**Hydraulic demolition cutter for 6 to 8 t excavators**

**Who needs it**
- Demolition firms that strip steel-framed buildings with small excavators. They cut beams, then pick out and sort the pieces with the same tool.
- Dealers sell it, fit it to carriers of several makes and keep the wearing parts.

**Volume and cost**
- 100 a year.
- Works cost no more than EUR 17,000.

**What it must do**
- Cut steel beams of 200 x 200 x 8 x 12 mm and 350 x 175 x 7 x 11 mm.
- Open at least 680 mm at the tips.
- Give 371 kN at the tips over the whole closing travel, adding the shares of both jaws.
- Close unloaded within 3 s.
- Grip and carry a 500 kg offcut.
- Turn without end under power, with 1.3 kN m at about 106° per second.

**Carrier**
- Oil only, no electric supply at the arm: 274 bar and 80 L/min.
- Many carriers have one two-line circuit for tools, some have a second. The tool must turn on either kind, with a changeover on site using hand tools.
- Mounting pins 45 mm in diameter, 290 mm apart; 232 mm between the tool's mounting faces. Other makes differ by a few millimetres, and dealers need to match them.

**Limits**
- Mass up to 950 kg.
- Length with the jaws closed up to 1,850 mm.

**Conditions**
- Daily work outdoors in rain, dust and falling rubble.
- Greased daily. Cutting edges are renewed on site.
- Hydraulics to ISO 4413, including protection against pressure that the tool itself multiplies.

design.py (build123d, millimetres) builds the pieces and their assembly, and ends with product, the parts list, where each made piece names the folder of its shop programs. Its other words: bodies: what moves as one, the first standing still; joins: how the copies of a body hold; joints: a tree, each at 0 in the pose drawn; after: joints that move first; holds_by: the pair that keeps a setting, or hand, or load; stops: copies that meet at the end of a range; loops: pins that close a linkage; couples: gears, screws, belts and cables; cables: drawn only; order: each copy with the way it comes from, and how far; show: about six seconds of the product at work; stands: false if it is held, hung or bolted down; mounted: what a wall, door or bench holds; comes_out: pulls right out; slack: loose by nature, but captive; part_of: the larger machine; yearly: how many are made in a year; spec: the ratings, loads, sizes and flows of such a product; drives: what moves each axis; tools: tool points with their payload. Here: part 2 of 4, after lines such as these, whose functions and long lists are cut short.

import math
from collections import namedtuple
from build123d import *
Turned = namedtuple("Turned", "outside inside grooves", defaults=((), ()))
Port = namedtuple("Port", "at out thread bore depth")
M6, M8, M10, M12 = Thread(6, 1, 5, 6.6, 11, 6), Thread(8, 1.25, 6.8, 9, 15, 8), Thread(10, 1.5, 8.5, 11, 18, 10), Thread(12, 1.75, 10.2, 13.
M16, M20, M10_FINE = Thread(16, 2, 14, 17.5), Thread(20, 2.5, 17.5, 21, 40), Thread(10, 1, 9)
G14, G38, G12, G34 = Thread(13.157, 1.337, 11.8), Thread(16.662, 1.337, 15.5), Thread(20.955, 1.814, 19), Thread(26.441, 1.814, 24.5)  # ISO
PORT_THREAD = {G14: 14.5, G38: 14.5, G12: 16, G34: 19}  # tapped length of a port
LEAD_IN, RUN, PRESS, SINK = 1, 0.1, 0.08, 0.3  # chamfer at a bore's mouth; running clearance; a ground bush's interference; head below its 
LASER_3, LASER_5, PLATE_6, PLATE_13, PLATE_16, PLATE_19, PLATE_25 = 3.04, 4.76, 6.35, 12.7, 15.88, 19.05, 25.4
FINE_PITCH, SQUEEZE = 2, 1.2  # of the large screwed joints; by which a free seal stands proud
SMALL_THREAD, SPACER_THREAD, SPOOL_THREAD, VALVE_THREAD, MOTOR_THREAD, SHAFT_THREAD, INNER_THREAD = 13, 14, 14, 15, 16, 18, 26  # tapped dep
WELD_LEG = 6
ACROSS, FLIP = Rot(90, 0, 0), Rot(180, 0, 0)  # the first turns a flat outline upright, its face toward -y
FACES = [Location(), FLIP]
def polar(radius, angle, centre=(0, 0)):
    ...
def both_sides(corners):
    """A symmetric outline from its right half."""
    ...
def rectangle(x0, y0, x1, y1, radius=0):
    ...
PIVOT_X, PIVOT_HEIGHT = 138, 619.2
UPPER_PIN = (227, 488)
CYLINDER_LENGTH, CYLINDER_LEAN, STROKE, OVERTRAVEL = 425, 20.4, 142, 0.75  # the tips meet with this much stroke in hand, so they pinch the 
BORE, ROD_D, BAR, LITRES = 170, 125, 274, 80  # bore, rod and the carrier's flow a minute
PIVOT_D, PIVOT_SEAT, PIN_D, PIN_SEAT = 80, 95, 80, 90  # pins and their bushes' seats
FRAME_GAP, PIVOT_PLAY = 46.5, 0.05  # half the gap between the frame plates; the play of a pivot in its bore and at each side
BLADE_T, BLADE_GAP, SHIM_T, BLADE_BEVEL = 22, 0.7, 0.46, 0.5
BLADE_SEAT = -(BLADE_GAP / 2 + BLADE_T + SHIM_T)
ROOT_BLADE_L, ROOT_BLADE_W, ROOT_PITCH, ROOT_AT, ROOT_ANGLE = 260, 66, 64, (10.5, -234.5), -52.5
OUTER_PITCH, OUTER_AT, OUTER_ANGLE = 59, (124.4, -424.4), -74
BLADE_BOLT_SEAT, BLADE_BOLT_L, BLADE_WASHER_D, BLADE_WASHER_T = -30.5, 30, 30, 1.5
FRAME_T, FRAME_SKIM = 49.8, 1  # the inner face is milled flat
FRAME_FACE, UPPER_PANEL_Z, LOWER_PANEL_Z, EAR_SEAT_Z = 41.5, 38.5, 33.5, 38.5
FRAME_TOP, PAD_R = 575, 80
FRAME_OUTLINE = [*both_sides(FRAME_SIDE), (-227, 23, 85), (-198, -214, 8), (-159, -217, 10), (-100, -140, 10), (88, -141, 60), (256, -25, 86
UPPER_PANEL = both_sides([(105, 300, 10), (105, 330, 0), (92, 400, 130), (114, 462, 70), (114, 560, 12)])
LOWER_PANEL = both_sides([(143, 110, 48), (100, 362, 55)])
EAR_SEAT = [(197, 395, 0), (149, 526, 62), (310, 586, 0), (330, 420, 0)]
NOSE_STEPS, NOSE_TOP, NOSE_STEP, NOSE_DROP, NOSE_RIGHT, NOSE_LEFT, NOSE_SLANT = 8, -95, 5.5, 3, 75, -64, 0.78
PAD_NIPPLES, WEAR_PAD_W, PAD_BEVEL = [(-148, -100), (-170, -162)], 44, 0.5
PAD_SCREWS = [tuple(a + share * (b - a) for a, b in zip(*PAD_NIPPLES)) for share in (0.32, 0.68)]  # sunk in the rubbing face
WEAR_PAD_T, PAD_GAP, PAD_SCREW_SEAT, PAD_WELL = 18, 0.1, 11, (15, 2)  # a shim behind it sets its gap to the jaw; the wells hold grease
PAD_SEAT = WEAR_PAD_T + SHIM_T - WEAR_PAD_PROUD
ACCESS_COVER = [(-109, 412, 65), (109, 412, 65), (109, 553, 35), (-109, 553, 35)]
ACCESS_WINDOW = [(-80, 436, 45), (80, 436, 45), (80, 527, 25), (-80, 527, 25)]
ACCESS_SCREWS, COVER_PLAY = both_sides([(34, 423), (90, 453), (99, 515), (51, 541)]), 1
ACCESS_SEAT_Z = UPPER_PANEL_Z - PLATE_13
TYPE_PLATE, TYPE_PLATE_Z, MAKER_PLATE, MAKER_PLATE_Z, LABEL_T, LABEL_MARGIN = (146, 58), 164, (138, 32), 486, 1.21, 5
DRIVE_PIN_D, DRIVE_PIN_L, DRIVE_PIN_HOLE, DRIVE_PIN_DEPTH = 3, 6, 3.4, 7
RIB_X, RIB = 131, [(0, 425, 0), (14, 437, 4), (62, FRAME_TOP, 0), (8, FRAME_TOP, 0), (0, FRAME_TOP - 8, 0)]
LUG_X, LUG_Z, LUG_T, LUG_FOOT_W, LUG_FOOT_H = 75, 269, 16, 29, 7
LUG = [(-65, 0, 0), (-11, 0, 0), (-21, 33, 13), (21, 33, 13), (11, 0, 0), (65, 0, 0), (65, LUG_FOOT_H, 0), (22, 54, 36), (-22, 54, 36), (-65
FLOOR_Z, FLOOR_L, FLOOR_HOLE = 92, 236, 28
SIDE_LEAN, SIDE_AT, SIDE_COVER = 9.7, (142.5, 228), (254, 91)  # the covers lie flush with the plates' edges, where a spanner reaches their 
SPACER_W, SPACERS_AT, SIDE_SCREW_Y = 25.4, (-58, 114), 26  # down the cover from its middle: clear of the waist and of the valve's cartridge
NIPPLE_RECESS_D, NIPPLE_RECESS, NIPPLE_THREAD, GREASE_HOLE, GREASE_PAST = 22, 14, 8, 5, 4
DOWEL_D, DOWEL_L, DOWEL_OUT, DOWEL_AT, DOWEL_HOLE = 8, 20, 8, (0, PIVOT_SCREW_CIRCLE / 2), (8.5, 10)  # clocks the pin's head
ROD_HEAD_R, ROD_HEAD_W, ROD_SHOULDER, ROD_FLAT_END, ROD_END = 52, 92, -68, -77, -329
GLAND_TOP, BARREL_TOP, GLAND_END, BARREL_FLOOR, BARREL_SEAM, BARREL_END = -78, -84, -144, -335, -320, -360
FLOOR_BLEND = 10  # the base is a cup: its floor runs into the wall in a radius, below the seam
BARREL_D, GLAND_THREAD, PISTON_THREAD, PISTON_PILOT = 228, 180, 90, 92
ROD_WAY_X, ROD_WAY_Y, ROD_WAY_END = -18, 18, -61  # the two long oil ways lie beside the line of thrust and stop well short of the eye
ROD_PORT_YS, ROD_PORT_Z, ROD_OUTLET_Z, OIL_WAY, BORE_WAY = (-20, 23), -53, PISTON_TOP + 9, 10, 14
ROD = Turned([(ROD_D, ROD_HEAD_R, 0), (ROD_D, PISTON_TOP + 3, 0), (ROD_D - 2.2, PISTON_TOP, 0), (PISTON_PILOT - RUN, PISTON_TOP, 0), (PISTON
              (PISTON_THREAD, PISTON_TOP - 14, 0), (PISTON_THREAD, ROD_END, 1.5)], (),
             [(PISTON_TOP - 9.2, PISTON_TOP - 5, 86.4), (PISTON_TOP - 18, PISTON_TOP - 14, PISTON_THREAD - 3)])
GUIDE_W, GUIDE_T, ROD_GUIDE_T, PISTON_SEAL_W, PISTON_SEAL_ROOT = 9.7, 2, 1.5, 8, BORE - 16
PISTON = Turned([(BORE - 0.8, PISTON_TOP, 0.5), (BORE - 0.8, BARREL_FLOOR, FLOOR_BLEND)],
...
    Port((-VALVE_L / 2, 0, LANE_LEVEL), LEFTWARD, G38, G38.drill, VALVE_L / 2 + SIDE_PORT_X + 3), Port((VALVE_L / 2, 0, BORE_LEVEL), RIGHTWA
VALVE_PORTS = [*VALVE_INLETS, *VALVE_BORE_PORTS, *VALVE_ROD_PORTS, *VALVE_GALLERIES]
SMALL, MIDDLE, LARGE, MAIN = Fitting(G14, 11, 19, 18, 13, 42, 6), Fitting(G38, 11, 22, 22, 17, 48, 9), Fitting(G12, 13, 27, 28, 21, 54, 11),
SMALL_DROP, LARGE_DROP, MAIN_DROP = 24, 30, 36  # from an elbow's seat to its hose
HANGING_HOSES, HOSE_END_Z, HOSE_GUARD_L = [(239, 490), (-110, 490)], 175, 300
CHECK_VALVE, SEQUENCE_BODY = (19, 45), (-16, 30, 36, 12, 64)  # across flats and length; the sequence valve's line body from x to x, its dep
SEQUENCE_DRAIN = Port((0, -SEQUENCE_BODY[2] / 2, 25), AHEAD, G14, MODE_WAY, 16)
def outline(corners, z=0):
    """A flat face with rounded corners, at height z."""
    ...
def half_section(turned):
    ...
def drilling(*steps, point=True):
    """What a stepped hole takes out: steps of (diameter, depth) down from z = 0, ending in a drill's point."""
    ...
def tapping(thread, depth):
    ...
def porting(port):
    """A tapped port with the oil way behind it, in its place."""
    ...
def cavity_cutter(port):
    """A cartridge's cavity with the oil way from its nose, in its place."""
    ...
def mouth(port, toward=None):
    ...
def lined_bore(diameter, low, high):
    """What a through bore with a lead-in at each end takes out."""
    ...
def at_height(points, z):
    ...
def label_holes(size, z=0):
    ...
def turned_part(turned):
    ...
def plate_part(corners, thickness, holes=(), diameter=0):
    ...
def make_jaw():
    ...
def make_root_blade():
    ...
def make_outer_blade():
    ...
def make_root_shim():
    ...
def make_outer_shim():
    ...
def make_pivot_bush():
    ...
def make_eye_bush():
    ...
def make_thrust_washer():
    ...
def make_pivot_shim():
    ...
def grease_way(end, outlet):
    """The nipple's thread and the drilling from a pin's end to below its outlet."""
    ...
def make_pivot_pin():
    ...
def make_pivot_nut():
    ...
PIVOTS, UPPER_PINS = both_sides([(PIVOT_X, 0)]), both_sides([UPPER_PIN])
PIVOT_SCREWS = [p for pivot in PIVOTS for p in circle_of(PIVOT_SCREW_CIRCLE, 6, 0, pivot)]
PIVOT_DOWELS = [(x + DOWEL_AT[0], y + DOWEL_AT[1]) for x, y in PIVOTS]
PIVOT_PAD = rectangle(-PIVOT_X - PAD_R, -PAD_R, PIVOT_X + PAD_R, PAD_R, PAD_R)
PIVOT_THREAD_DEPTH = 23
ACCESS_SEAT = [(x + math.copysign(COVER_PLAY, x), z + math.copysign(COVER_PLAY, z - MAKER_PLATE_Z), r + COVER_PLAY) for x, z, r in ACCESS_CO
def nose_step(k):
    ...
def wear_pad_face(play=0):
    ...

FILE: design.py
def make_frame_plate():
    with BuildPart() as plate:
        extrude(outline(FRAME_OUTLINE), FRAME_FACE)
        extrude(outline(PIVOT_PAD), FRAME_T)
        recesses = [(UPPER_PANEL, UPPER_PANEL_Z), (LOWER_PANEL, LOWER_PANEL_Z), (ACCESS_SEAT, ACCESS_SEAT_Z), (ACCESS_WINDOW, 0)]
        recesses += [([(side * x, y, r) for x, y, r in EAR_SEAT], EAR_SEAT_Z) for side in (1, -1)]
        recesses += [(nose_step(k), FRAME_FACE - (k + 1) * NOSE_DROP) for k in range(NOSE_STEPS)]
        for corners, floor in recesses:
            extrude(outline(corners, floor), FRAME_T, mode=Mode.SUBTRACT)
        extrude(wear_pad_face(0.2), PAD_SEAT, mode=Mode.SUBTRACT)
        with Locations(*PIVOTS):
            add(lined_bore(PIVOT_D, 0, FRAME_T), mode=Mode.SUBTRACT)
        with Locations(*UPPER_PINS):
            add(lined_bore(PIN_SEAT, 0, EAR_SEAT_Z), mode=Mode.SUBTRACT)
        with Locations(*at_height(PIVOT_SCREWS, FRAME_T)):
            add(tapping(M10, PIVOT_THREAD_DEPTH), mode=Mode.SUBTRACT)
        with Locations(*at_height(ACCESS_SCREWS, ACCESS_SEAT_Z)):
            Hole(M8.d / 2)
        with Locations(*at_height(PIVOT_DOWELS, FRAME_T)):
            add(drilling(DOWEL_HOLE), mode=Mode.SUBTRACT)
        with Locations(*at_height(PAD_NIPPLES, FRAME_FACE)):
            CounterBoreHole(M10_FINE.d / 2, NIPPLE_RECESS_D / 2, NIPPLE_RECESS)
        with Locations(*(Pos(x, y, PAD_SEAT) * FLIP for x, y in PAD_SCREWS)):
            add(tapping(M8, VALVE_THREAD), mode=Mode.SUBTRACT)
        with Locations(*at_height(label_holes(TYPE_PLATE, TYPE_PLATE_Z), LOWER_PANEL_Z)):
            add(drilling((DRIVE_PIN_D, DRIVE_PIN_DEPTH)), mode=Mode.SUBTRACT)
    return plate.part


def flange_face():
    """Round, with a tangent ear over each end of the frame plates."""
    x, y = FLANGE_EAR
    tangent = polar(FLANGE_R, math.degrees(math.atan2(y, x) + math.acos(FLANGE_R / math.hypot(x, y))))
    with BuildSketch() as face:
        Circle(FLANGE_R)
        add(outline(both_sides([(tangent[0], -tangent[1], 0), (x, -y, 12), (x, y, 12), (*tangent, 0)])))
    return face.sketch.face()


def make_frame_flange():
    seat = RING_SEAT - FRAME_TOP
    with BuildPart() as flange:
        extrude(flange_face(), seat)
        with BuildSketch():
            Circle((RING_PILOT_LOW - RUN) / 2)
            Circle(FLANGE_PILOT_BORE / 2, mode=Mode.SUBTRACT)
        extrude(amount=PLATE_25)
        chamfer(flange.edges().group_by(Axis.Z)[-1].sort_by(SortBy.RADIUS)[-1], LEAD_IN)
        add(lined_bore(SWIVEL_PILOT, 0, seat), mode=Mode.SUBTRACT)
        with Locations(*INNER_BOLTS):
            Hole(M10.clear / 2)
        with Locations(*SPINDLE_SCREWS):
            Hole(M10.d / 2)
        with Locations(*GEAR_DRAINS):
            Hole(GEAR_DRAIN_D / 2)
    return flange.part


def make_frame_rib():
    return plate_part(RIB, PLATE_25)


def make_frame_floor():
    with BuildPart() as floor:
        add(plate_part(rectangle(-FLOOR_L / 2, -FRAME_GAP, FLOOR_L / 2, FRAME_GAP), PLATE_13, VALVE_SCREWS, M8.clear))
        with Locations(*(port.at for port in VALVE_GALLERIES if port.out == DOWN)):  # room for the plugs under the valve
            Hole(FLOOR_HOLE / 2)
    return floor.part


def make_frame_spacer():
    with BuildPart() as spacer:
        Box(SPACER_W, 2 * FRAME_GAP, SPACER_W, align=(Align.CENTER, Align.CENTER, Align.MAX))
        with Locations((0, SIDE_SCREW_Y), (0, -SIDE_SCREW_Y)):
            add(tapping(M8, SPACER_THREAD), mode=Mode.SUBTRACT)
    return spacer.part


SIDE_SCREWS = [(x, y) for x in SPACERS_AT for y in (-SIDE_SCREW_Y, SIDE_SCREW_Y)]


def make_side_cover():
    return plate_part(rectangle(-SIDE_COVER[0] / 2, -SIDE_COVER[1] / 2, SIDE_COVER[0] / 2, SIDE_COVER[1] / 2, 5), LASER_5, SIDE_SCREWS, M8.clear)


def make_lifting_lug():
    with BuildPart() as lug:
        extrude(outline(LUG), LUG_FOOT_W / 2, both=True)
        for side in (1, -1):
            extrude(outline(rectangle(-70, LUG_FOOT_H, 70, 60), side * LUG_T / 2), side * LUG_T, mode=Mode.SUBTRACT)
    return lug.part


def make_access_cover():
    with BuildPart() as cover:
        extrude(outline(ACCESS_COVER), PLATE_13)
        with Locations(*at_height(ACCESS_SCREWS, PLATE_13)):
            CounterBoreHole(M8.clear / 2, M8.counterbore / 2, M8.head + SINK)
        with Locations(*at_height(label_holes(MAKER_PLATE, MAKER_PLATE_Z), PLATE_13)):
            add(drilling((DRIVE_PIN_D, DRIVE_PIN_DEPTH)), mode=Mode.SUBTRACT)
    return cover.part


def label(size):
    return plate_part(rectangle(-size[0] / 2, -size[1] / 2, size[0] / 2, size[1] / 2, 4), LABEL_T, label_holes(size), DRIVE_PIN_HOLE)


def make_type_plate():
    return label(TYPE_PLATE)


def make_maker_plate():
    return label(MAKER_PLATE)


def make_wear_pad():
    with BuildPart() as pad:
        extrude(wear_pad_face(), WEAR_PAD_T)
        chamfer(pad.edges().group_by(Axis.Z)[0], PAD_BEVEL)
        with Locations(*(Pos(x, y) * FLIP for x, y in PAD_SCREWS)):
            CounterBoreHole(M8.clear / 2, M8.counterbore / 2, PAD_SCREW_SEAT)
        with Locations(*(Pos(x, y) * FLIP for x, y in PAD_NIPPLES)):
            CounterBoreHole(GREASE_HOLE / 2, PAD_WELL[0] / 2, PAD_WELL[1])
    return pad.part


def make_pad_shim():
    with BuildPart() as shim:
        extrude(wear_pad_face(-1), SHIM_T)
        with Locations(*PAD_SCREWS, *PAD_NIPPLES):
            Hole(M8.clear / 2)
    return shim.part


# ================================================================ cylinders
ROD_HEAD = [(-ROD_HEAD_R - 30, ROD_FLAT_END, 0), (-ROD_HEAD_R, ROD_FLAT_END, 10), (-ROD_HEAD_R, ROD_HEAD_R, ROD_HEAD_R), (ROD_HEAD_R, ROD_HEAD_R, ROD_HEAD_R), (ROD_HEAD_R, ROD_FLAT_END, 10),
            (ROD_HEAD_R + 30, ROD_FLAT_END, 0), (ROD_HEAD_R + 30, ROD_END - 10, 0), (-ROD_HEAD_R - 30, ROD_END - 10, 0)]
ROD_PORTS = [Port((-ROD_HEAD_R, y, ROD_PORT_Z), LEFTWARD, thread, BORE_WAY, ROD_HEAD_R + ROD_WAY_X) for y, thread in zip(ROD_PORT_YS, (G12, G38))]  # bore side, rod side: each is drilled to the middle of its long way
BORE_SIDE_WAY, ROD_SIDE_WAY = (Pos(ROD_WAY_X, side * ROD_WAY_Y, ROD_END) * FLIP for side in (-1, 1))
ROD_WAY_DEPTH, ROD_OUTLET = ROD_WAY_END - ROD_END, Pos(0, 0, ROD_OUTLET_Z) * Plane((0, 0, 0), z_dir=(ROD_WAY_X, ROD_WAY_Y, 0)).location * Pos(0, 0, ROD_D / 2)
ROD_OUTLET_DEPTH, ROD_OUTLET_MOUTH = ROD_D / 2 - math.hypot(ROD_WAY_X, ROD_WAY_Y), OIL_WAY + 1.5  # countersunk, since the gland's seals are pushed over it
ROD_LOCK, FORK_LOCK = ACROSS * UPPER_LOCK * Pos(0, 0, ROD_HEAD_R), Pos(0, 0, -CYLINDER_LENGTH) * ACROSS * LOWER_LOCK * Pos(0, 0, FORK_R)
FORK = [(-BARREL_D, BARREL_END, 0), (-FORK_R, BARREL_END, FORK_ROOT), (-FORK_R, -CYLINDER_LENGTH - FORK_R, FORK_R), (FORK_R, -CYLINDER_LENGTH - FORK_R, FORK_R), (FORK_R, BARREL_END, FORK_ROOT),
        (BARREL_D, BARREL_END, 0), (BARREL_D, 0, 0), (-BARREL_D, 0, 0)]


def make_rod():
    with BuildPart() as rod:
        revolve(half_section(ROD), Axis.Z)
        extrude(ACROSS * outline(ROD_HEAD), ROD_D, both=True, mode=Mode.INTERSECT)
        with Locations(*((0, side * (ROD_HEAD_W + ROD_D) / 2, ROD_SHOULDER) for side in (1, -1))):
            Box(ROD_D, ROD_D, ROD_D, align=(Align.CENTER, Align.CENTER, Align.MIN), mode=Mode.SUBTRACT)
        with Locations(ACROSS):  # the pin is locked in this eye, and turns in the frame's bushes
            add(lined_bore(PIN_D, -ROD_HEAD_W / 2, ROD_HEAD_W / 2), mode=Mode.SUBTRACT)
        with Locations(ROD_LOCK):
            add(drilling((M12.d, ROD_HEAD_R)), mode=Mode.SUBTRACT)
        with Locations(BORE_SIDE_WAY):
            add(drilling((G34.drill, ROD_WAY_DEPTH)), mode=Mode.SUBTRACT)
        with Locations(ROD_SIDE_WAY):  # plugged, and open just above the piston
            add(drilling((G34.d, PORT_THREAD[G34]), (G34.drill, ROD_WAY_DEPTH)), mode=Mode.SUBTRACT)
        with Locations(ROD_OUTLET):
            add(drilling((OIL_WAY, ROD_OUTLET_DEPTH)), mode=Mode.SUBTRACT)
            CounterSinkHole(OIL_WAY / 2, ROD_OUTLET_MOUTH / 2, OIL_WAY, 90)
        add([porting(port) for port in ROD_PORTS], mode=Mode.SUBTRACT)
    return rod.part

def make_piston():
    with BuildPart() as piston:
        revolve(half_section(PISTON), Axis.Z)
        with Locations(Pos(BORE / 2, 0, PISTON_LOCK_Z) * Rot(0, 90, 0)):
            add(drilling((PISTON_LOCK_MOUTH, (BORE - PISTON_THREAD) / 2 - PISTON_LOCK_L - 2), (M8.d, BORE / 2), point=False), mode=Mode.SUBTRACT)
        with Locations(*(Pos(x, y, BARREL_FLOOR) * Rot(180, 0, 0) for x, y in PISTON_SPANNER)):
            add(drilling((SPANNER_HOLE, SPANNER_DEPTH)), mode=Mode.SUBTRACT)
    return piston.part


def make_gland():
    with BuildPart() as gland:
        revolve(half_section(GLAND), Axis.Z)
        with Locations(*at_height(GLAND_SPANNER, GLAND_TOP)):
            add(drilling((SPANNER_HOLE, SPANNER_DEPTH)), mode=Mode.SUBTRACT)
        with Locations(*GLAND_LOCKS):
            Hole(M6.clear / 2)
    return gland.part


def make_barrel_tube():
    with BuildPart() as tube:
        revolve(half_section(BARREL_TUBE), Axis.Z)
        with Locations((*GLAND_LOCKS[0], BARREL_TOP)):
            add(tapping(M6, SMALL_THREAD), mode=Mode.SUBTRACT)
    return tube.part


def make_barrel_base():
    with BuildPart() as base:
        revolve(half_section(BARREL_BASE), Axis.Z)
        with Locations((0, 0, BARREL_SEAM)):
            add(drilling((REGISTER_D, BARREL_SEAM - TUBE_END), (RUN_OUT_D, BARREL_SEAM - BARREL_FLOOR), point=False), mode=Mode.SUBTRACT)
        fillet(base.edges().filter_by_position(Axis.Z, BARREL_FLOOR - RUN, BARREL_FLOOR + RUN), FLOOR_BLEND)
        extrude(ACROSS * outline(FORK), BARREL_D, both=True, mode=Mode.INTERSECT)
        with Locations((0, 0, BARREL_END)):
            Box(BARREL_D, 2 * FORK_SLOT, BARREL_D, align=(Align.CENTER, Align.CENTER, Align.MAX), mode=Mode.SUBTRACT)
        for turn, cap in ((90, CAP_D), (-90, REAR_CAP_D)):
            with Locations((0, math.copysign(FORK_FACE + FORK_R / 2, turn), FORK_FLAT_END)):
                Box(BARREL_D, FORK_R, BARREL_D, align=(Align.CENTER, Align.CENTER, Align.MAX), mode=Mode.SUBTRACT)
            with Locations(Pos(0, 0, -CYLINDER_LENGTH) * Rot(turn, 0, 0) * Pos(0, 0, FORK_FACE)):
                add(drilling((cap + 2, CAP_RECESS), point=False), mode=Mode.SUBTRACT)
        with Locations(Pos(0, 0, -CYLINDER_LENGTH) * ACROSS):
            add(turned_part(FORK_BORE), mode=Mode.SUBTRACT)
        with Locations(FORK_LOCK):
            add(drilling((M12.d, FORK_R)), mode=Mode.SUBTRACT)
    return base.part


def make_guard_sleeve():
    with BuildPart() as sleeve:
        with BuildSketch(Plane.XY.offset(GUARD_SEAM)):
            Circle(GUARD_D / 2)
            Circle(GUARD_D / 2 - PLATE_6, mode=Mode.SUBTRACT)
        extrude(amount=ROD_SHOULDER - GUARD_SEAM)
        with Locations(Pos(-GUARD_D / 2, 0, GUARD_DRAIN_Z) * Rot(0, -90, 0)):
            Hole(GUARD_DRAIN_D / 2, 2 * PLATE_6)
    return sleeve.part


def make_guard_rim():
    return turned_part(GUARD_RIM)


def make_guard_top():
    with BuildPart() as top:
        with BuildSketch():
            Circle(GUARD_TOP_D / 2)
            add(outline(rectangle(-GUARD_D, -GUARD_D, GUARD_TOP_CUT, GUARD_D)), mode=Mode.SUBTRACT)  # open inboard, for the hoses
            add(outline(rectangle(-GUARD_D, -ROD_HEAD_W / 2 - 0.3, ROD_HEAD_R + 0.3, ROD_HEAD_W / 2 + 0.3, 4)), mode=Mode.SUBTRACT)
        extrude(amount=PLATE_6)
    return top.part


def make_guard_lid():
    with BuildPart() as lid:
        with BuildSketch():
            Circle(GUARD_D / 2 - PLATE_6)
            add(outline(rectangle(-GUARD_D, -GUARD_D, LID_EDGE, GUARD_D)), mode=Mode.INTERSECT)
        extrude(amount=LASER_3)
    return lid.part


GUARD_EAR = [(-GUARD_EAR_R, ROD_SHOULDER + PLATE_6, 0), (GUARD_EAR_R, ROD_SHOULDER + PLATE_6, 0), (GUARD_EAR_R, GUARD_EAR_R, GUARD_EAR_R), (-GUARD_EAR_R, GUARD_EAR_R, GUARD_EAR_R)]


def bored_ear(bore):
    with BuildPart() as ear:
        extrude(outline(GUARD_EAR), PLATE_13)
        add(lined_bore(bore, 0, PLATE_13), mode=Mode.SUBTRACT)
    return ear.part


def make_guard_ear():
    return bored_ear(STUB_HOLE)


def make_rear_guard_ear():
    return bored_ear(REAR_EAR_BORE)


def pin_outlets(outlets):
    return [face * Pos(PIN_D / 2, 0, z) * Rot(0, 90, 0) for face in FACES for z in outlets]


def cylinder_pin(bar, outlets, lock):
    end = bar.outside[0][1]
    with BuildPart() as pin:
        revolve(half_section(bar), Axis.Z)
        for face in FACES:
            with Locations(face * Pos(0, 0, end)):
                add(grease_way(end, min(outlets)), mode=Mode.SUBTRACT)
                with Locations(*CAP_SCREWS):
                    add(tapping(M8, CAP_THREAD), mode=Mode.SUBTRACT)
        with Locations(*pin_outlets(outlets)):
            add(drilling((GREASE_HOLE, PIN_D / 2)), mode=Mode.SUBTRACT)
        with Locations(lock * Pos(0, 0, PIN_D / 2)):
            Hole(PIN_LOCK_D / 2, PIN_LOCK_DEPTH)
    return pin.part


def make_upper_pin():
    return cylinder_pin(UPPER_PIN_BAR, UPPER_GREASE, UPPER_LOCK)


def make_lower_pin():
    return cylinder_pin(LOWER_PIN_BAR, LOWER_GREASE, LOWER_LOCK)


def screwed_cap(turned):
    with BuildPart() as cap:
        revolve(half_section(turned), Axis.Z)
        with Locations(*at_height(CAP_SCREWS, CAP_T)):
            CounterBoreHole(M8.clear / 2, M8.counterbore / 2, M8.head + SINK)
    return cap.part


def make_pin_cap():
    return screwed_cap(PIN_CAP)


def make_rear_cap():
    return screwed_cap(REAR_CAP)


# ================================================================ bracket (its base lies on the ring at z = 0)
MOTOR_BOLTS = both_sides([(MOTOR_BOLT_X, MOTOR_Y)])


def base_face():
    with BuildSketch() as face:
        Circle(RING_D / 2)
        add(outline(rectangle(-BASE_HALF, BASE_FRONT, BASE_HALF, 0, 10)))
        fillet([v for v in face.vertices() if abs(abs(v.X) - BASE_HALF) < 0.01 and BASE_FRONT + 20 < v.Y < 0], 60)
    return face.sketch.face()


def make_bracket_base():
    top = DECK - RING_TOP
    with BuildPart() as base:
        extrude(base_face(), top)
        with BuildSketch():
            Circle((RING_PILOT_TOP - RUN) / 2)
        extrude(amount=top - PLATE_19)
        chamfer(base.edges().group_by(Axis.Z)[0], LEAD_IN)
        add(lined_bore(SWIVEL_PILOT, top - PLATE_19, top), mode=Mode.SUBTRACT)
        with Locations((0, MOTOR_Y)):
            add(lined_bore(MOTOR_PILOT, top - PLATE_19, top), mode=Mode.SUBTRACT)
        for holes, diameter in ((RING_THROUGH, M10.clear), (RING_TAPPED, M10.d), (HOUSING_SCREWS, M8.d), (MOTOR_BOLTS, M12.d), ([GEAR_GREASE], M10_FINE.d)):
            with Locations(*holes):
                Hole(diameter / 2)
    return base.part


def make_cheek():
    with BuildPart() as cheek:
        add(plate_part(CHEEK, PLATE_16, MOUNT_PINS, BOSS_HOLE))
        with Locations(*FLAG_BOSSES):
            Hole(FLAG_BOSS_HOLE / 2)
    return cheek.part


def make_front_plate():
    with BuildPart() as plate:
        extrude(outline(FRONT_PLATE), PLATE_13)
        extrude(outline(FRONT_WINDOW), PLATE_13, mode=Mode.SUBTRACT)
        with Locations((0, DIAL_Z)), Locations(*COVER_BOLTS):
            Hole(M12.d / 2)
    return plate.part


def make_back_plate():
    return plate_part(BACK_PLATE, PLATE_13)


def make_cheek_boss():
    return turned_part(CHEEK_BOSS)


def make_adapter_boss():
    return turned_part(ADAPTER_BOSS)


def make_flag_boss():
    with BuildPart() as boss:
        revolve(half_section(FLAG_BOSS), Axis.Z)
        Hole(M16.d / 2)
    return boss.part


def make_link_pin():
    return turned_part(LINK_PIN)


def make_link_flag():
    lean = math.degrees(math.acos((FLAG_R - FLAG_EYE_R) / FLAG_ARM))
    with BuildPart() as flag:
        with BuildSketch():
            Circle(FLAG_R)
            with Locations((FLAG_ARM, 0)):
                Circle(FLAG_EYE_R)
            Polygon(polar(FLAG_R, -lean), polar(FLAG_EYE_R, -lean, (FLAG_ARM, 0)), polar(FLAG_EYE_R, lean, (FLAG_ARM, 0)), polar(FLAG_R, lean), align=None)
        extrude(amount=PLATE_13)
        Hole(MOUNT_D / 2 + 0.15)
        with Locations((FLAG_ARM, 0)):
            Hole(M16.clear / 2)
    return flag.part


def make_hanging_bar():
    with BuildPart() as bar:
        with BuildSketch():
            Circle(HANGING_BAR_D / 2)
            Circle(HANGING_BAR_D / 2 - HANGING_BAR_WALL, mode=Mode.SUBTRACT)
        extrude(amount=HANGING_BAR_L / 2, both=True)
    return bar.part


def make_bracket_cover():
    with BuildPart() as cover:
        extrude(outline(BRACKET_COVER), PLATE_13)
        for holes, diameter in (([(0, 0)], SPOOL_D + 1), (COVER_BOLTS, M12.clear), (LOCK_HOLES, M8.d), ([STOP_AT], M6.d)):
            with Locations(*holes):
                Hole(diameter / 2)
        with Locations(*at_height(MODE_SCREWS, PLATE_13)):
            CounterBoreHole(M6.clear / 2, M6.counterbore / 2, M6.head + SINK)
        with Locations(*at_height(SCALE_PINS, PLATE_13)):
            add(drilling((DRIVE_PIN_D, DRIVE_PIN_DEPTH)), mode=Mode.SUBTRACT)
    return cover.part


def make_dial_guard():
    with BuildPart() as guard:
        revolve(half_section(DIAL_GUARD), Axis.Z)
        with Locations(*at_height(DIAL_GUARD_HOLES, DIAL_GUARD_H)):
            add(tapping(M6, SMALL_THREAD), mode=Mode.SUBTRACT)
    return guard.part


def make_scale_plate():
    with BuildPart() as plate:
        Cylinder(SCALE_D / 2, LABEL_T, align=(Align.CENTER, Align.CENTER, Align.MIN))
        for holes, diameter in (([(0, 0)], SPOOL_D + 4), (LOCK_HOLES, M8.clear), ([STOP_AT, *MODE_SCREWS], M6.clear), (SCALE_PINS, DRIVE_PIN_HOLE)):
            with Locations(*holes):
                Hole(diameter / 2)
    return plate.part


def make_dial():
    with BuildPart() as dial:
        with BuildSketch():
            Circle(DIAL_D / 2)
            Circle(SPOOL_D / 2 + 0.1, mode=Mode.SUBTRACT)
            with BuildLine(mode=Mode.PRIVATE):
                swing = CenterArc((0, 0), STOP_R, STOP_ANGLE - MODE_TURN, MODE_TURN)
            SlotArc(swing, STOP_HEAD + RUN, mode=Mode.SUBTRACT)
            with Locations(polar(STOP_R, WINDOW_ANGLE)):  # shows the mode's letter
                Circle(7, mode=Mode.SUBTRACT)
            with Locations(LOCK_HOLES[0]):
                SlotOverall(17, M8.clear, rotation=LOCK_ANGLE + 90, mode=Mode.SUBTRACT)
        extrude(amount=LASER_3)
    return dial.part


def make_mode_block():
    with BuildPart() as block:
        Box(MODE_W, MODE_W, MODE_L, align=(Align.CENTER, Align.CENTER, Align.MAX))
        add(lined_bore(SPOOL_D, -MODE_L, 0), mode=Mode.SUBTRACT)
        with Locations((0, 0, BLOCK_RING_Z)):
            Cylinder(BLOCK_RING_ROOT / 2, MODE_RING_W, mode=Mode.SUBTRACT)
        add([porting(port) for port in MODE_PORTS], mode=Mode.SUBTRACT)
        with Locations(*MODE_SCREWS):
            add(tapping(M6, SMALL_THREAD), mode=Mode.SUBTRACT)
    return block.part


def make_mode_spool():
    with BuildPart() as spool:
        revolve(half_section(MODE_SPOOL), Axis.Z)
        with BuildSketch(Plane.XY.offset(STEM_FOOT)):
            Circle(SPOOL_D)
            RegularPolygon(STEM_AF / 2, 6, major_radius=False, mode=Mode.SUBTRACT)
        extrude(amount=STEM_TOP, mode=Mode.SUBTRACT)
        with Locations(*(Plane((x * SPOOL_D / 2, y * SPOOL_D / 2, z), z_dir=(x, y, 0)) for z, (x, y, _) in SPOOL_WAYS)):
            add(drilling((MODE_WAY, SPOOL_D / 2 + 1)), mode=Mode.SUBTRACT)
        with Locations(Pos(0, 0, SPOOL_END) * Rot(180, 0, 0)):
            add(tapping(M8, SPOOL_THREAD), mode=Mode.SUBTRACT)
        with Locations((0, 0, STEM_TOP)):
            add(drilling(STEM_DIMPLE), mode=Mode.SUBTRACT)
    return spool.part


# ================================================================ swivel, speed-up valve and pinion
def make_swivel_housing():
    with BuildPart() as housing:
        revolve(half_section(SWIVEL_HOUSING), Axis.Z)
        for port in HOUSING_PORTS:
            with Locations(mouth(port)):
                Cylinder(SPOT_D[port.thread] / 2, SWIVEL_BODY / 2 - SWIVEL_FLAT + 1, align=(Align.CENTER, Align.CENTER, Align.MIN), mode=Mode.SUBTRACT)
            add(porting(port), mode=Mode.SUBTRACT)
        with Locations(mouth(HOUSING_PORTS[0])):
            Hole(CLOSING.thread.d / 2, HOUSING_WALL)
        with Locations(*at_height(HOUSING_SCREWS, HOUSING_FLANGE_T)):
            Hole(FLOAT_HOLE / 2, HOUSING_FLANGE_T)
        with Locations(*at_height(SWIVEL_COVER_SCREWS, SWIVEL_H)):
            add(tapping(M6, SMALL_THREAD), mode=Mode.SUBTRACT)
    return housing.part


def make_swivel_spindle():
    with BuildPart() as spindle:
        revolve(half_section(SWIVEL_SPINDLE), Axis.Z)
        with BuildSketch(Plane.XZ):
            for low, high in SPINDLE_WAISTS:
                Polygon((SWIVEL_D / 2, low - WAIST_RAMP), (SWIVEL_D / 2, high + WAIST_RAMP), (WAIST_D / 2, high), (WAIST_D / 2, low), align=None)
        revolve(axis=Axis.Z, mode=Mode.SUBTRACT)
        add([porting(port) for port in SPINDLE_PORTS], mode=Mode.SUBTRACT)
        for place, way, depth in SPINDLE_CROSSINGS:
            with Locations(place):
                add(drilling((way, depth)), mode=Mode.SUBTRACT)
        with Locations(*at_height(SPINDLE_SCREWS, SWIVEL_FLANGE_T)):
            Hole(M10.clear / 2, SWIVEL_FLANGE_T)
    return spindle.part


def make_swivel_cover():
    with BuildPart() as cover:
        Cylinder(SWIVEL_BODY / 2 - 1, LASER_5, align=(Align.CENTER, Align.CENTER, Align.MIN))
        with Locations(*SWIVEL_COVER_SCREWS):
            Hole(M6.clear / 2)
    return cover.part


def make_speed_valve_block():
    with BuildPart() as block:
        Box(VALVE_L, VALVE_W, VALVE_H, align=(Align.CENTER, Align.CENTER, Align.MIN))
        for port in VALVE_CAVITIES:
            add(cavity_cutter(port), mode=Mode.SUBTRACT)
        for port in VALVE_PORTS:
            add(porting(port), mode=Mode.SUBTRACT)
        with Locations(VALVE_BORE_PORTS[0].at):  # on down to the counterbalance valve's pilot
            add(drilling((MODE_WAY, VALVE_H - ROD_LEVEL)), mode=Mode.SUBTRACT)
        with Locations(*(Pos(x, y) * Rot(180, 0, 0) for x, y in VALVE_SCREWS)):
            add(tapping(M8, VALVE_THREAD), mode=Mode.SUBTRACT)
    return block.part


def involute_teeth(teeth, root, tip, thickness, start=0, blend=0):
    """A wheel's face with 20 degree involute flanks between two radii; the first tooth stands at the start angle."""
    pitch = MODULE * teeth / 2
    base, involute = pitch * math.cos(math.radians(20)), lambda angle: math.tan(angle) - angle
    half = lambda r: math.degrees(thickness / 2 / pitch + involute(math.radians(20)) - involute(math.acos(min(base / r, 1))))
    radii = [max(root, base) + (tip - max(root, base)) * (k / 4) ** 1.5 for k in range(5)]
    edges, spread = [], math.degrees(blend / root)
    for middle in (start + 360 * k / teeth for k in range(teeth)):
        for side in (-1, 1):
            edges.append(Edge.make_spline([Vector(polar(r, middle + side * half(r))) for r in radii]))
            if blend:
                edges.append(Edge.make_line(polar(root + blend, middle + side * half(root)), polar(base, middle + side * half(root))))
                edges.append(Edge.make_three_point_arc(*(polar(root + up * blend, middle + side * (half(root) + out * spread)) for up, out in ((1, 0), (0.3, 0.3), (0, 1)))))
        edges.append(Edge.make_three_point_arc(*(polar(tip, middle + k * half(tip)) for k in (-1, 0, 1))))
        edges.append(Edge.make_three_point_arc(*(polar(root, middle + angle) for angle in (half(root) + spread, 180 / teeth, 360 / teeth - half(root) - spread))))
    return Face(Wire(edges))


def make_pinion():
    pitch = MODULE * PINION_TEETH / 2
    with BuildPart() as pinion:
        revolve(half_section(PINION), Axis.Z)
        extrude(involute_teeth(PINION_TEETH, pitch - 1.25 * MODULE, pitch + 1.1 * MODULE, math.pi * MODULE / 2 - BACKLASH, blend=ROOT_BLEND), PINION_L, dir=(0, 0, 1), mode=Mode.INTERSECT)
        Box(KEY_TOP + 0.3, KEY_W, PINION_L, align=(Align.MIN, Align.CENTER, Align.MIN), mode=Mode.SUBTRACT)
    return pinion.part


def make_pinion_plate():
    with BuildPart() as plate:
        Cylinder(PINION_RECESS_D / 2 - 1, LASER_5, align=(Align.CENTER, Align.CENTER, Align.MIN))
        Hole(M8.clear / 2)
    return plate.part


# ================================================================ weld metal, where it shows or seals
def make_barrel_seam():
    """Fills the whole wall, and is dressed flush."""
    return turned_part(Turned([(BARREL_D, BARREL_SEAM + SEAM_W, 0), (BARREL_D, BARREL_SEAM, 0)], [(SEAM_ROOT_D, BARREL_SEAM + SEAM_ROOT, 0), (SEAM_ROOT_D, BARREL_SEAM, 0)]))


def foot_fillet(thickness, front, back):
    """Round the front and along both sides of a plate that stands on z = 0."""
    half = thickness / 2
    with BuildPart() as bead:
        extrude(outline(rectangle(-half - WELD_LEG, front - WELD_LEG, half + WELD_LEG, back, WELD_LEG + 1)), WELD_LEG - 0.5, taper=45)
        extrude(outline(rectangle(-half, front, half, back + 1)), WELD_LEG, mode=Mode.SUBTRACT)
    return bead.part


def make_cheek_fillet():
    return foot_fillet(PLATE_16, CHEEK_FRONT, BACK_Y)


def make_rib_fillet():
    return foot_fillet(PLATE_25, -RIB[2][0], -RIB[3][0])


def make_front_fillet():
    step = FRONT_Y - CHEEK_FRONT
    with BuildPart() as bead:
        extrude(outline([(0, 0, 0), (-WELD_LEG - 2, 0, 0), (-WELD_LEG, -step, 2), (0, -step, 0)]), FRONT_FILLET_L / 2, both=True)
    return bead.part


def make_guard_fillet():
    wall, leg = DIAL_GUARD.outside[0][0], WELD_LEG / 2
    with BuildPart() as bead:
        with BuildSketch(Plane.XZ):
            Polygon((wall / 2, 0), (wall / 2 + leg, 0), (wall / 2, leg), align=None)
        revolve(axis=Axis.Z)
    return bead.part

# ================================================================ bought parts
ON_FLOOR, HANGING = (Align.CENTER, Align.CENTER, Align.MIN), (Align.CENTER, Align.CENTER, Align.MAX)


def make_socket_screw(d, length, head=None):
    """ISO 4762; with a head height, the low head of DIN 7984."""
    across, key = {6: (10, 5), 8: (13, 6), 10: (16, 8), 12: (18, 10), 20: (30, 14)}[d]
    head = head or d
    with BuildPart() as screw:
        revolve(half_section(Turned([(across, head, head / 10), (across, 0, 0), (d, 0, 0), (d, -length, 0.6)])), Axis.Z)
        with BuildSketch(Plane.XY.offset(head)):
            RegularPolygon(key / 2, 6, major_radius=False)
        extrude(amount=-0.55 * head, mode=Mode.SUBTRACT)
    return screw.part


def make_shoulder_screw():
    head, neck = SHOULDER_L + 7, -2.8
    with BuildPart() as screw:
        revolve(half_section(Turned([(16, head, 0.6), (16, SHOULDER_L, 0), (SHOULDER_D, SHOULDER_L, 0), (SHOULDER_D, 0, 0.3), (6.25, 0, 0), (6.25, neck, 0), (M8.d, neck, 0),
                                     (M8.d, -SHOULDER_THREAD, 0.7)])), Axis.Z)
        with BuildSketch(Plane.XY.offset(head)):
            RegularPolygon(2.5, 6, major_radius=False)
        extrude(amount=-4.2, mode=Mode.SUBTRACT)
    return screw.part


def make_button_screw(d, length):
    across, head, key = {6: (10.5, 3.3, 4), 8: (14, 4.4, 5)}[d]
    with BuildPart() as screw:
        revolve(half_section(Turned([(0.42 * across, head, 0), (0.9 * across, 0.4 * head, 0), (across, 0.15 * head, 0), (across, 0, 0), (d, 0, 0), (d, -length, 0.6)])), Axis.Z)
        with BuildSketch(Plane.XY.offset(head)):
            RegularPolygon(key / 2, 6, major_radius=False)
        extrude(amount=-0.6 * head, mode=Mode.SUBTRACT)
    return screw.part


def hexagon(flats, height):
    with BuildPart() as head:
        with BuildSketch():
            RegularPolygon(flats / 2, 6, major_radius=False)
        extrude(amount=height)
        revolve(half_section(Turned([(0.95 * flats, height, 0), (1.17 * flats, height - 0.07 * flats, 0), (1.17 * flats, 0.07 * flats, 0), (0.95 * flats, 0, 0)])), Axis.Z, mode=Mode.INTERSECT)
    return head.part


def make_hexagon_bolt(d, length):
    with BuildPart() as bolt:
        add(hexagon(*{8: (13, 5.3), 12: (18, 7.5), 16: (24, 10)}[d]))
        revolve(half_section(Turned([(d, 0, 0), (d, -length, 0.6)])), Axis.Z)
    return bolt.part


def make_nut():
    with BuildPart() as nut:
        add(hexagon(16, 8.4))
        Hole(M10.d / 2)
    return nut.part


def make_set_screw(d, length):
    with BuildPart() as screw:
        revolve(half_section(Turned([(d, 0, 0), (d, -length, 0.6)])), Axis.Z)
        with BuildSketch():
            RegularPolygon(d / 4, 6, major_radius=False)
        extrude(amount=-0.39 * length, mode=Mode.SUBTRACT)
    return screw.part


def make_dowel():
    return turned_part(Turned([(DOWEL_D, DOWEL_L, 0.8), (DOWEL_D, 0, 0.8)]))


def make_ring(bore, outside, width):
    """A washer, guide ring or plain seal, standing on z = 0."""
    with BuildPart() as ring:
        Cylinder(outside / 2, width, align=ON_FLOOR)
        Hole(bore / 2)
    return ring.part


def make_o_ring(bore, cord):
    with BuildPart() as ring:
        Torus((bore + cord) / 2, cord / 2)
    return ring.part


def make_rod_seal():
    """A U-cup with its lips toward the oil, at z = 0."""
    inner, outer, height = ROD_D / 2, ROD_SEAL_D / 2, ROD_SEAL_W - 0.4
    with BuildPart() as seal:
        with BuildSketch(Plane.XZ):
            Polygon((inner - SQUEEZE, 2), (inner, 0), (inner + 3.5, 0), ((inner + outer) / 2, 4), (outer - 3.5, 0), (outer - 1, 0), (outer, 2), (outer, height), (inner, height), align=None)
        revolve(axis=Axis.Z)
    return seal.part


def make_drive_pin():
    with BuildPart() as pin:
        revolve(half_section(Turned([(2, 1.8, 0), (4.2, 1.1, 0), (5.2, 0, 0), (DRIVE_PIN_D, 0, 0), (DRIVE_PIN_D, -DRIVE_PIN_L, 0.4)])), Axis.Z)
    return pin.part


def make_grease_nipple():
    with BuildPart() as nipple:
        with BuildSketch():
            RegularPolygon(5.5, 6, major_radius=False, rotation=30)
        extrude(amount=3)
        revolve(half_section(Turned([(3.2, 10.5, 0), (6.5, 7.9, 0), (6.5, 6.8, 0), (4.9, 5.8, 0), (4.9, 4.4, 0), (6, 3, 0), (M10_FINE.d, 3, 0), (M10_FINE.d, -5.5, 0.6)],
                                    [(2, 10.5, 0), (2, 10, 0), (0, 10, 0), (0, 3, 0), (2.5, 3, 0), (2.5, -5.5, 0)])), Axis.Z)
    return nipple.part


PLUGS = {G14: (18, 3, 12, 6), G38: (22, 3, 12, 8), G12: (27, 4, 14, 10), G34: (32, 4, 16, 12)}  # collar, its height, length, key


def make_plug(thread):
    collar, height, length, key = PLUGS[thread]
    with BuildPart() as plug:
        revolve(half_section(Turned([(collar, height, 0.5), (collar, 0, 0), (thread.d, 0, 0), (thread.d, -length, 1)])), Axis.Z)
        with BuildSketch(Plane.XY.offset(height)):
            RegularPolygon(key / 2, 6, major_radius=False)
        extrude(amount=-7, mode=Mode.SUBTRACT)
    return plug.part


def tail_place(drop=0, reach=0):
    """Where the crimped end sits on its adapter: an elbow's leaves along +x."""
    return Pos(0, 0, drop) * Rot(0, 90, 0) if drop else Pos(0, 0, reach)


def make_hose_end(fitting, drop=0, reach=0):
    """With a drop it is an elbow, with a reach a long adapter."""
    with BuildPart() as end:
        add(hexagon(fitting.flats, 9))
        Cylinder(fitting.thread.d / 2, fitting.stud, align=HANGING)
        if drop or reach:
            Cylinder(fitting.hose / 2, reach or drop + fitting.hose / 2 + 1, align=ON_FLOOR)
        with Locations(tail_place(drop, reach)):
            add(turned_part(Turned([(fitting.ferrule, fitting.length, 1), (fitting.ferrule, 15, 1.5), (fitting.hose - 2, 15, 0), (fitting.hose - 2, 0, 0)])))
            if reach:
                add(hexagon(fitting.flats, 14))
            Cylinder(fitting.bore / 2, fitting.length, align=ON_FLOOR, mode=Mode.SUBTRACT)
        with Locations((0, 0, -fitting.stud)):
            Cylinder(fitting.bore / 2 + 0.5, fitting.stud + drop + reach + fitting.bore / 2 + 0.5, align=ON_FLOOR, mode=Mode.SUBTRACT)
    return end.part


def make_line_valve(flats, length):
    with BuildPart() as valve:
        add(hexagon(flats, length))
        Cylinder(G14.d / 2, SMALL.stud, align=HANGING)
        with Locations((0, 0, length)):
            add(tapping(G14, PORT_THREAD[G14]), mode=Mode.SUBTRACT)
        Hole(MODE_WAY / 2)
    return valve.part


def valve_head(flats, spring=0):
    """What stands out of a cartridge's cavity: its hexagon, and a spring housing of that length with the adjusting screw and lock nut."""
    with BuildPart() as head:
        add(hexagon(flats, 12))
        if spring:
            revolve(half_section(Turned([(M10.d, spring + 24, 0.6), (M10.d, spring + 12, 0), (flats - 3, spring + 12, 1.5), (flats - 3, 12, 0)])), Axis.Z)
            with Locations((0, 0, spring + 12)):
                add(hexagon(16, 6))
    return head.part


SEQUENCE_OUTLET = Port((0, 0, SEQUENCE_BODY[4]), UP, G14, MODE_WAY, 20)


def make_sequence_valve():
    """An adjustable cartridge in its line body: a swivelling G1/4 stud below z = 0, the outlet on top and the spring chamber's drain at the side."""
    left, right, depth, low, high = SEQUENCE_BODY
    with BuildPart() as valve:
        extrude(outline(rectangle(left, -depth / 2, right, depth / 2, 2), low), high - low)
        add(hexagon(SMALL.flats, low))
        Cylinder(G14.d / 2, SMALL.stud, align=HANGING)
        with Locations(Pos(right, 0, (low + high) / 2) * Rot(0, 90, 0)):
            add(valve_head(22, 30))
        add([porting(SEQUENCE_OUTLET), porting(SEQUENCE_DRAIN)], mode=Mode.SUBTRACT)
        with Locations((0, 0, low)):
            Cylinder(MODE_WAY / 2, low + SMALL.stud, align=HANGING, mode=Mode.SUBTRACT)
    return valve.part


def make_hose_guard(fitting):
    """The free end of a supply hose: crimped swivel nut below z = 0, wire guard above."""
    pitch, hose, neck = 5, fitting.hose, fitting.hose - 3
    coil = [(hose + rise, z + step, 0) for z in range(HOSE_GUARD_L - pitch, -1, -pitch) for rise, step in ((1, 4), (5, 3.5), (5, 2), (1, 1.5))]
    with BuildPart() as guard:
        revolve(half_section(Turned([*coil, (hose + 1, 0, 0), (fitting.ferrule, 0, 1), (fitting.ferrule, -45, 1), (neck, -45, 0), (neck, -55, 0)],
                                    [(hose, coil[0][1], 0), (hose, 0, 0), (fitting.bore, 0, 0), (fitting.bore, -55, 0)])), Axis.Z)
        with Locations((0, 0, -75)):
            add(hexagon(fitting.flats, 20))
            Cylinder(fitting.thread.drill / 2, 16, align=ON_FLOOR, mode=Mode.SUBTRACT)
            Cylinder(fitting.bore / 2, 20, align=ON_FLOOR, mode=Mode.SUBTRACT)
    return guard.part


def make_cartridge(cavity, flats, spring=0, flowing=False):
    body, seal = [(cavity.thread.d, 0, 0), (cavity.thread.d, CAVITY_SPARE - cavity.tapped, 0)], 5
    nose = cavity.steps[-1][1] - 1
    for (_, top), (d, _) in zip(cavity.steps, cavity.steps[1:]):
        body += [(d - 2, body[-1][1], 0), (d - 2, -top - 2, 0), (d - 0.02, -top - 2, 0.5), (d - 0.02, -top - 2 - seal, 0.5)]
    with BuildPart() as cartridge:
        add(valve_head(flats, spring))
        revolve(half_section(Turned([*body, (body[-1][0] - 1.5, body[-1][1], 0), (body[-1][0] - 1.5, -nose, 0.5)])), Axis.Z)
        if flowing:
            side = SIDE_PORT_X - VALVE_L / 2
            with Locations((0, 0, -nose)):
                Cylinder(BORE_WAY / 2 + 0.5, nose + side + 7, align=ON_FLOOR, mode=Mode.SUBTRACT)
            with Locations(Pos(0, 0, side) * Rot(90, 0, 0), Pos(0, 0, side) * Rot(0, 90, 0)):
                Cylinder(OIL_WAY / 2, cavity.thread.d, mode=Mode.SUBTRACT)
    return cartridge.part


RACE_Z = (RING_LOW + RING_TEETH_TO) / 2
RING_GREASE = [Rot(0, 0, angle) * Pos(RING_D / 2, 0, RACE_Z) * Rot(0, 90, 0) for angle in RING_GREASE_ANGLES]


def make_outer_race():
    with BuildPart() as race:
        revolve(half_section(Turned([(RING_D, RING_TOP, 0.5), (RING_D, RING_LOW, 1)],
                                    [(RING_PILOT_TOP, RING_TOP, 0), (RING_PILOT_TOP, RING_TEETH_TO + 1, 0), (RING_RACE + 1, RING_TEETH_TO + 1, 0), (RING_RACE + 1, RING_LOW, 0)])), Axis.Z)
        with Locations((0, 0, RACE_Z)):
            Torus(RING_RACE / 2, RING_BALL / 2 - 0.5, mode=Mode.SUBTRACT)
            with PolarLocations(RING_RACE / 2, RING_BALLS, 3):
                Sphere(RING_BALL / 2, rotation=(0, 0, 180))
        with Locations(*OUTER_BOLTS):
            Hole(M10.clear / 2)
        with Locations(*RING_GREASE):
            add(drilling((M10_FINE.d, NIPPLE_THREAD), (GREASE_HOLE, (RING_D - RING_RACE - RING_BALL) / 2 + 1), point=False), mode=Mode.SUBTRACT)
    return race.part


def make_inner_race():
    pitch = MODULE * RING_TEETH / 2
    with BuildPart() as race:
        revolve(half_section(Turned([(RING_RACE - 1, RING_TEETH_TO, 0.5), (RING_RACE - 1, RING_SEAT, 0.5)],
                                    [(pitch, RING_TEETH_TO, 0), (pitch, RING_TEETH_FROM, 0), (RING_PILOT_LOW, RING_TEETH_FROM, 0), (RING_PILOT_LOW, RING_SEAT, 0.5)])), Axis.Z)
        extrude(involute_teeth(RING_TEETH, pitch - 0.8 * MODULE, pitch + 1.25 * MODULE, math.pi * MODULE / 2 + BACKLASH, 90), RING_TOP, dir=(0, 0, 1), mode=Mode.SUBTRACT)
        with Locations((0, 0, RACE_Z)):
            Torus(RING_RACE / 2, RING_BALL / 2 + 0.2, mode=Mode.SUBTRACT)
        with Locations(*(Pos(x, y, RING_SEAT) * Rot(180, 0, 0) for x, y in INNER_BOLTS)):
            add(tapping(M10, INNER_THREAD), mode=Mode.SUBTRACT)
    return race.part


def make_motor_case():
    with BuildPart() as case:
        extrude(outline([(-80, 0, 13), (0, -56, MOTOR_R + 2), (80, 0, 13), (0, 56, MOTOR_R + 2)]), MOTOR_FLANGE_T)
        revolve(half_section(Turned([(2 * MOTOR_R, MOTOR_H, 3), (2 * MOTOR_R, 0, 0), (MOTOR_PILOT - 0.05, 0, 0), (MOTOR_PILOT - 0.05, -6, 0.5)])), Axis.Z)
        with Locations((0, -MOTOR_PORT_FACE / 2, ROTATION_VALVE_Z)):
            Box(60, MOTOR_PORT_FACE, ROTATION_VALVE[2])
        with Locations((0, 0, -6)):
            Cylinder(16.05, 80, align=ON_FLOOR, mode=Mode.SUBTRACT)
        with Locations(*((x, 0, MOTOR_FLANGE_T) for x, _ in MOTOR_BOLTS)):
            Hole(M12.clear / 2, MOTOR_FLANGE_T)
        with Locations(*(Pos(x, -MOTOR_PORT_FACE, ROTATION_VALVE_Z + z) * ACROSS for x, z in ROTATION_SCREWS)):
            add(tapping(M8, MOTOR_THREAD), mode=Mode.SUBTRACT)
    return case.part


KEY_SEAT = Plane((KEY_TOP - KEY_H, 0, (SHAFT_SHOULDER + SHAFT_END) / 2), x_dir=(0, 0, 1), z_dir=(1, 0, 0))


def make_key():
    with BuildPart() as key:
        with BuildSketch():
            SlotOverall(KEY_L, KEY_W)
        extrude(amount=KEY_H)
        chamfer(key.edges().filter_by(Plane.XY), 0.3)
    return key.part


def make_motor_shaft():
    with BuildPart() as shaft:
        revolve(half_section(Turned([(32, 73.9, 1), (32, SHAFT_SHOULDER, 0), (SHAFT_D - 0.02, SHAFT_SHOULDER, 0), (SHAFT_D - 0.02, SHAFT_END, 1)])), Axis.Z)
        with BuildSketch(KEY_SEAT):
            SlotOverall(KEY_L, KEY_W)
        extrude(amount=KEY_H, mode=Mode.SUBTRACT)
        with Locations(Pos(0, 0, SHAFT_END) * Rot(180, 0, 0)):
            add(tapping(M8, SHAFT_THREAD), mode=Mode.SUBTRACT)
    return shaft.part


ROTATION_PORTS = [Port((side * ROTATION_VALVE[0] / 2, -ROTATION_VALVE[1] / 2, 0), (side, 0, 0), G14, MODE_WAY, 22) for side in (-1, 1)]


def make_rotation_valve():
    """Its face at y = 0 lies on the motor's ports."""
    length, depth, height = ROTATION_VALVE
    with BuildPart() as valve:
        Box(length, depth, height, align=(Align.CENTER, Align.MAX, Align.CENTER))
        with Locations(*((x, -depth / 2, height / 2) for x in (-27, 0, 27))):  # relief, counterbalance and relief cartridges
            add(hexagon(19, 16))
        add([porting(port) for port in ROTATION_PORTS], mode=Mode.SUBTRACT)
        with Locations(*(Pos(x, -depth, z) * ACROSS for x, z in ROTATION_SCREWS)):
            CounterBoreHole(M8.clear / 2, M8.counterbore / 2, M8.head)
    return valve.part


# ================================================================ where things are
TOOL = Pos(0, 0, PIVOT_HEIGHT)
HALVES = [TOOL, TOOL * Rot(0, 0, 180)]  # frame plates, jaws and cylinders come in pairs, half a turn apart
PLATES = [half * ACROSS * Pos(0, 0, FRAME_GAP) for half in HALVES]
JAWS = [half * Pos(PIVOT_X, 0, 0) * ACROSS for half in HALVES]
PIVOT_AXES = [TOOL * Pos(x, 0, 0) * ACROSS for x, _ in PIVOTS]
CYLINDERS = [half * Pos(UPPER_PIN[0], 0, UPPER_PIN[1]) * Rot(0, -CYLINDER_LEAN, 0) for half in HALVES]
FORKS = [CYLINDERS[0], CYLINDERS[1] * Rot(0, 0, 180)]  # both have their lip in front and their pin's lock behind
UPPER_AXES = [cylinder * ACROSS * face for cylinder, face in zip(CYLINDERS, FACES)]  # both pins have their stub in front and their lock outboard
LOWER_AXES = [fork * Pos(0, 0, -CYLINDER_LENGTH) * ACROSS for fork in FORKS]
PIN_LOCK = Pos(0, 0, PIN_D / 2 - PIN_LOCK_DEPTH + PIN_LOCK_L)
UPPER_CAPS = [axis * face * Pos(0, 0, UPPER_CAP_Y) for axis in UPPER_AXES for face in FACES]
LOWER_CAPS = [axis * face * Pos(0, 0, LOWER_CAP_Y) for axis in LOWER_AXES for face in FACES]
SIDES = [half * Pos(SIDE_AT[0], 0, SIDE_AT[1]) * Rot(0, 90 - SIDE_LEAN, 0) for half in HALVES]
ON_DECK, ON_FLANGE, VALVE = TOOL * Pos(0, 0, DECK), TOOL * Pos(0, 0, RING_SEAT), TOOL * Pos(0, 0, FLOOR_Z + PLATE_13)
MOTOR = ON_DECK * Pos(0, MOTOR_Y, 0)
SHAFT = MOTOR * Rot(0, 0, 90)
PINION_END = SHAFT * Pos(0, 0, SHAFT_SHOULDER - PINION_L + PINION_RECESS) * FLIP
MOTOR_VALVE = MOTOR * Pos(0, -MOTOR_PORT_FACE, ROTATION_VALVE_Z)
MODE = TOOL * Pos(0, FRONT_Y, DIAL_Z) * ACROSS
BOSSES = [TOOL * Pos(side * CHEEK_X, y, z) * Rot(0, side * 90, 0) for side in (1, -1) for y, z in MOUNT_PINS]
LINK = TOOL * Pos(0, *MOUNT_PINS[1]) * Rot(0, 90, 0)

FLAG_PLACES = [boss * Pos(side * FLAG_ARM, 0, 0) for boss, side in zip(BOSSES, (1, 1, -1, -1))]
FLAG = LINK * Pos(0, 0, BOSS_X)
RIBS = [half * Pos(x, -FRAME_GAP - FRAME_FACE, 0) for half in HALVES for x in (RIB_X, -RIB_X)]

BORE_ENDS, ROD_ENDS = ([cylinder * mouth(port) for cylinder in CYLINDERS] for port in ROD_PORTS)
VALVE_BORE_ENDS, VALVE_ROD_ENDS, VALVE_LINE_ENDS, CARTRIDGES = ([VALVE * mouth(port) for port in ports] for ports in (VALVE_BORE_PORTS, VALVE_ROD_PORTS, VALVE_INLETS, VALVE_CAVITIES))
SPINDLE_ENDS = [ON_FLANGE * mouth(port) for port in SPINDLE_PORTS]
SUPPLY_ELBOWS = [ON_DECK * mouth(port, BEHIND) for port in SUPPLY_PORTS]
LINE_VALVES = [ON_DECK * mouth(port, toward) for port, toward in zip(PILOT_PORTS, (RIGHTWARD, LEFTWARD))]  # check valve on the closing line, sequence valve on the opening line
SMALL_ELBOWS = [*(MODE * mouth(MODE_PORTS[k], toward) for k, toward in ((0, DOWN), (1, LEFTWARD), (3, DOWN), (4, RIGHTWARD))), *(MOTOR_VALVE * mouth(port, AHEAD) for port in ROTATION_PORTS),
                LINE_VALVES[0] * Pos(0, 0, CHECK_VALVE[1]), LINE_VALVES[1] * mouth(SEQUENCE_OUTLET, RIGHTWARD), LINE_VALVES[1] * mouth(SEQUENCE_DRAIN, LEFTWARD), ON_DECK * mouth(DRAIN_PORT, AHEAD)]
PLUGGED = {thread: [mouth(port) for port in VALVE_GALLERIES if port.thread == thread] for thread in (G14, G38, G12)}

if __name__ == "__main__":
    jaw, root_blade, outer_blade, root_shim, outer_shim = make_jaw(), make_root_blade(), make_outer_blade(), make_root_shim(), make_outer_shim()
    pivot_bush, eye_bush, thrust_washer, pivot_pin, pivot_nut = make_pivot_bush(), make_eye_bush(), make_thrust_washer(), make_pivot_pin(), make_pivot_nut()
    frame_plate, rib, spacer, side_cover, lug, wear_pad = make_frame_plate(), make_frame_rib(), make_frame_spacer(), make_side_cover(), make_lifting_lug(), make_wear_pad()
    access_cover, type_plate, maker_plate, pivot_shim, pad_shim = make_access_cover(), make_type_plate(), make_maker_plate(), make_pivot_shim(), make_pad_shim()
    rod, piston, gland, tube, barrel_base = make_rod(), make_piston(), make_gland(), make_barrel_tube(), make_barrel_base()
    sleeve, rim, guard_top, guard_ear, rear_ear, rear_cap = make_guard_sleeve(), make_guard_rim(), make_guard_top(), make_guard_ear(), make_rear_guard_ear(), make_rear_cap()
    upper_pin, lower_pin, cap, cheek, cheek_boss, adapter = make_upper_pin(), make_lower_pin(), make_pin_cap(), make_cheek(), make_cheek_boss(), make_adapter_boss()
    m6x16, m8x20, m8x25, m10x25, m10x40, m10x55, m10x70 = (make_socket_screw(*size) for size in ((6, 16), (8, 20), (8, 25), (10, 25), (10, 40), (10, 55), (10, 70)))
    m8x35, m12x30, side_screw, cover_bolt = make_socket_screw(8, 35), make_socket_screw(12, 30), make_hexagon_bolt(8, 16), make_hexagon_bolt(12, 30)
    blade_bolt, blade_washer, cover_washer = make_socket_screw(20, BLADE_BOLT_L, 11), make_ring(M20.clear, BLADE_WASHER_D, BLADE_WASHER_T), make_ring(13, 24, COVER_WASHER_T)
    cover_lock = make_ring(12.2, 21.1, COVER_WASHER_T)
    nut, drive_pin, nipple, set_screw, shoulder_screw = make_nut(), make_drive_pin(), make_grease_nipple(), make_set_screw(M8.d, PISTON_LOCK_L), make_shoulder_screw()
    pin_lock, dowel, flag_boss, guard_lid = make_set_screw(M12.d, PIN_LOCK_L), make_dowel(), make_flag_boss(), make_guard_lid()
    barrel_seam, cheek_fillet, front_fillet, rib_fillet = make_barrel_seam(), make_cheek_fillet(), make_front_fillet(), make_rib_fillet()
    small_plug, lane_plug, rod_plug = make_plug(G14), make_plug(G38), make_plug(G34)
    middle_end, large_end, small_elbow = make_hose_end(MIDDLE), make_hose_end(LARGE), make_hose_end(SMALL, SMALL_DROP)
    dust_ring, gland_ring, piston_ring = make_o_ring(136, 4), make_o_ring(161, 5), make_o_ring(86, 3.5)
    piston_guide, rod_guide = make_ring(BORE - 2 * GUIDE_T, BORE - 0.05, GUIDE_W - 0.2), make_ring(ROD_D + 0.05, ROD_D + 2 * ROD_GUIDE_T, GUIDE_W - 0.2)
    piston_seal, rod_seal, wiper = make_ring(PISTON_SEAL_ROOT, BORE + 2 * SQUEEZE, PISTON_SEAL_W - 0.4), make_rod_seal(), make_ring(ROD_D - SQUEEZE, WIPER_D, WIPER_W - 0.4)
    backup_ring, guide_strip = make_ring(GLAND_RING_ROOT, BORE, 1.7), make_ring(BARREL_D + 0.2, STRIP_D, STRIP_W - 0.2)
    swivel_seal = make_ring(SWIVEL_D - 2 * SQUEEZE, SWIVEL_SEAL_D, SWIVEL_SEAL_W - 0.4)
    root_seat, outer_seat = Pos(*ROOT_AT, BLADE_SEAT) * Rot(0, 0, ROOT_ANGLE), Pos(*OUTER_AT, BLADE_SEAT) * Rot(0, 0, OUTER_ANGLE)
    assembly = Compound(children=[
        TOOL * Pos(0, 0, RING_TOP) * make_bracket_base(),  # Bracket base-1
        *[TOOL * Plane.YZ.offset(x).location * cheek for x in (CHEEK_X, -CHEEK_X - PLATE_16)],  # Cheek
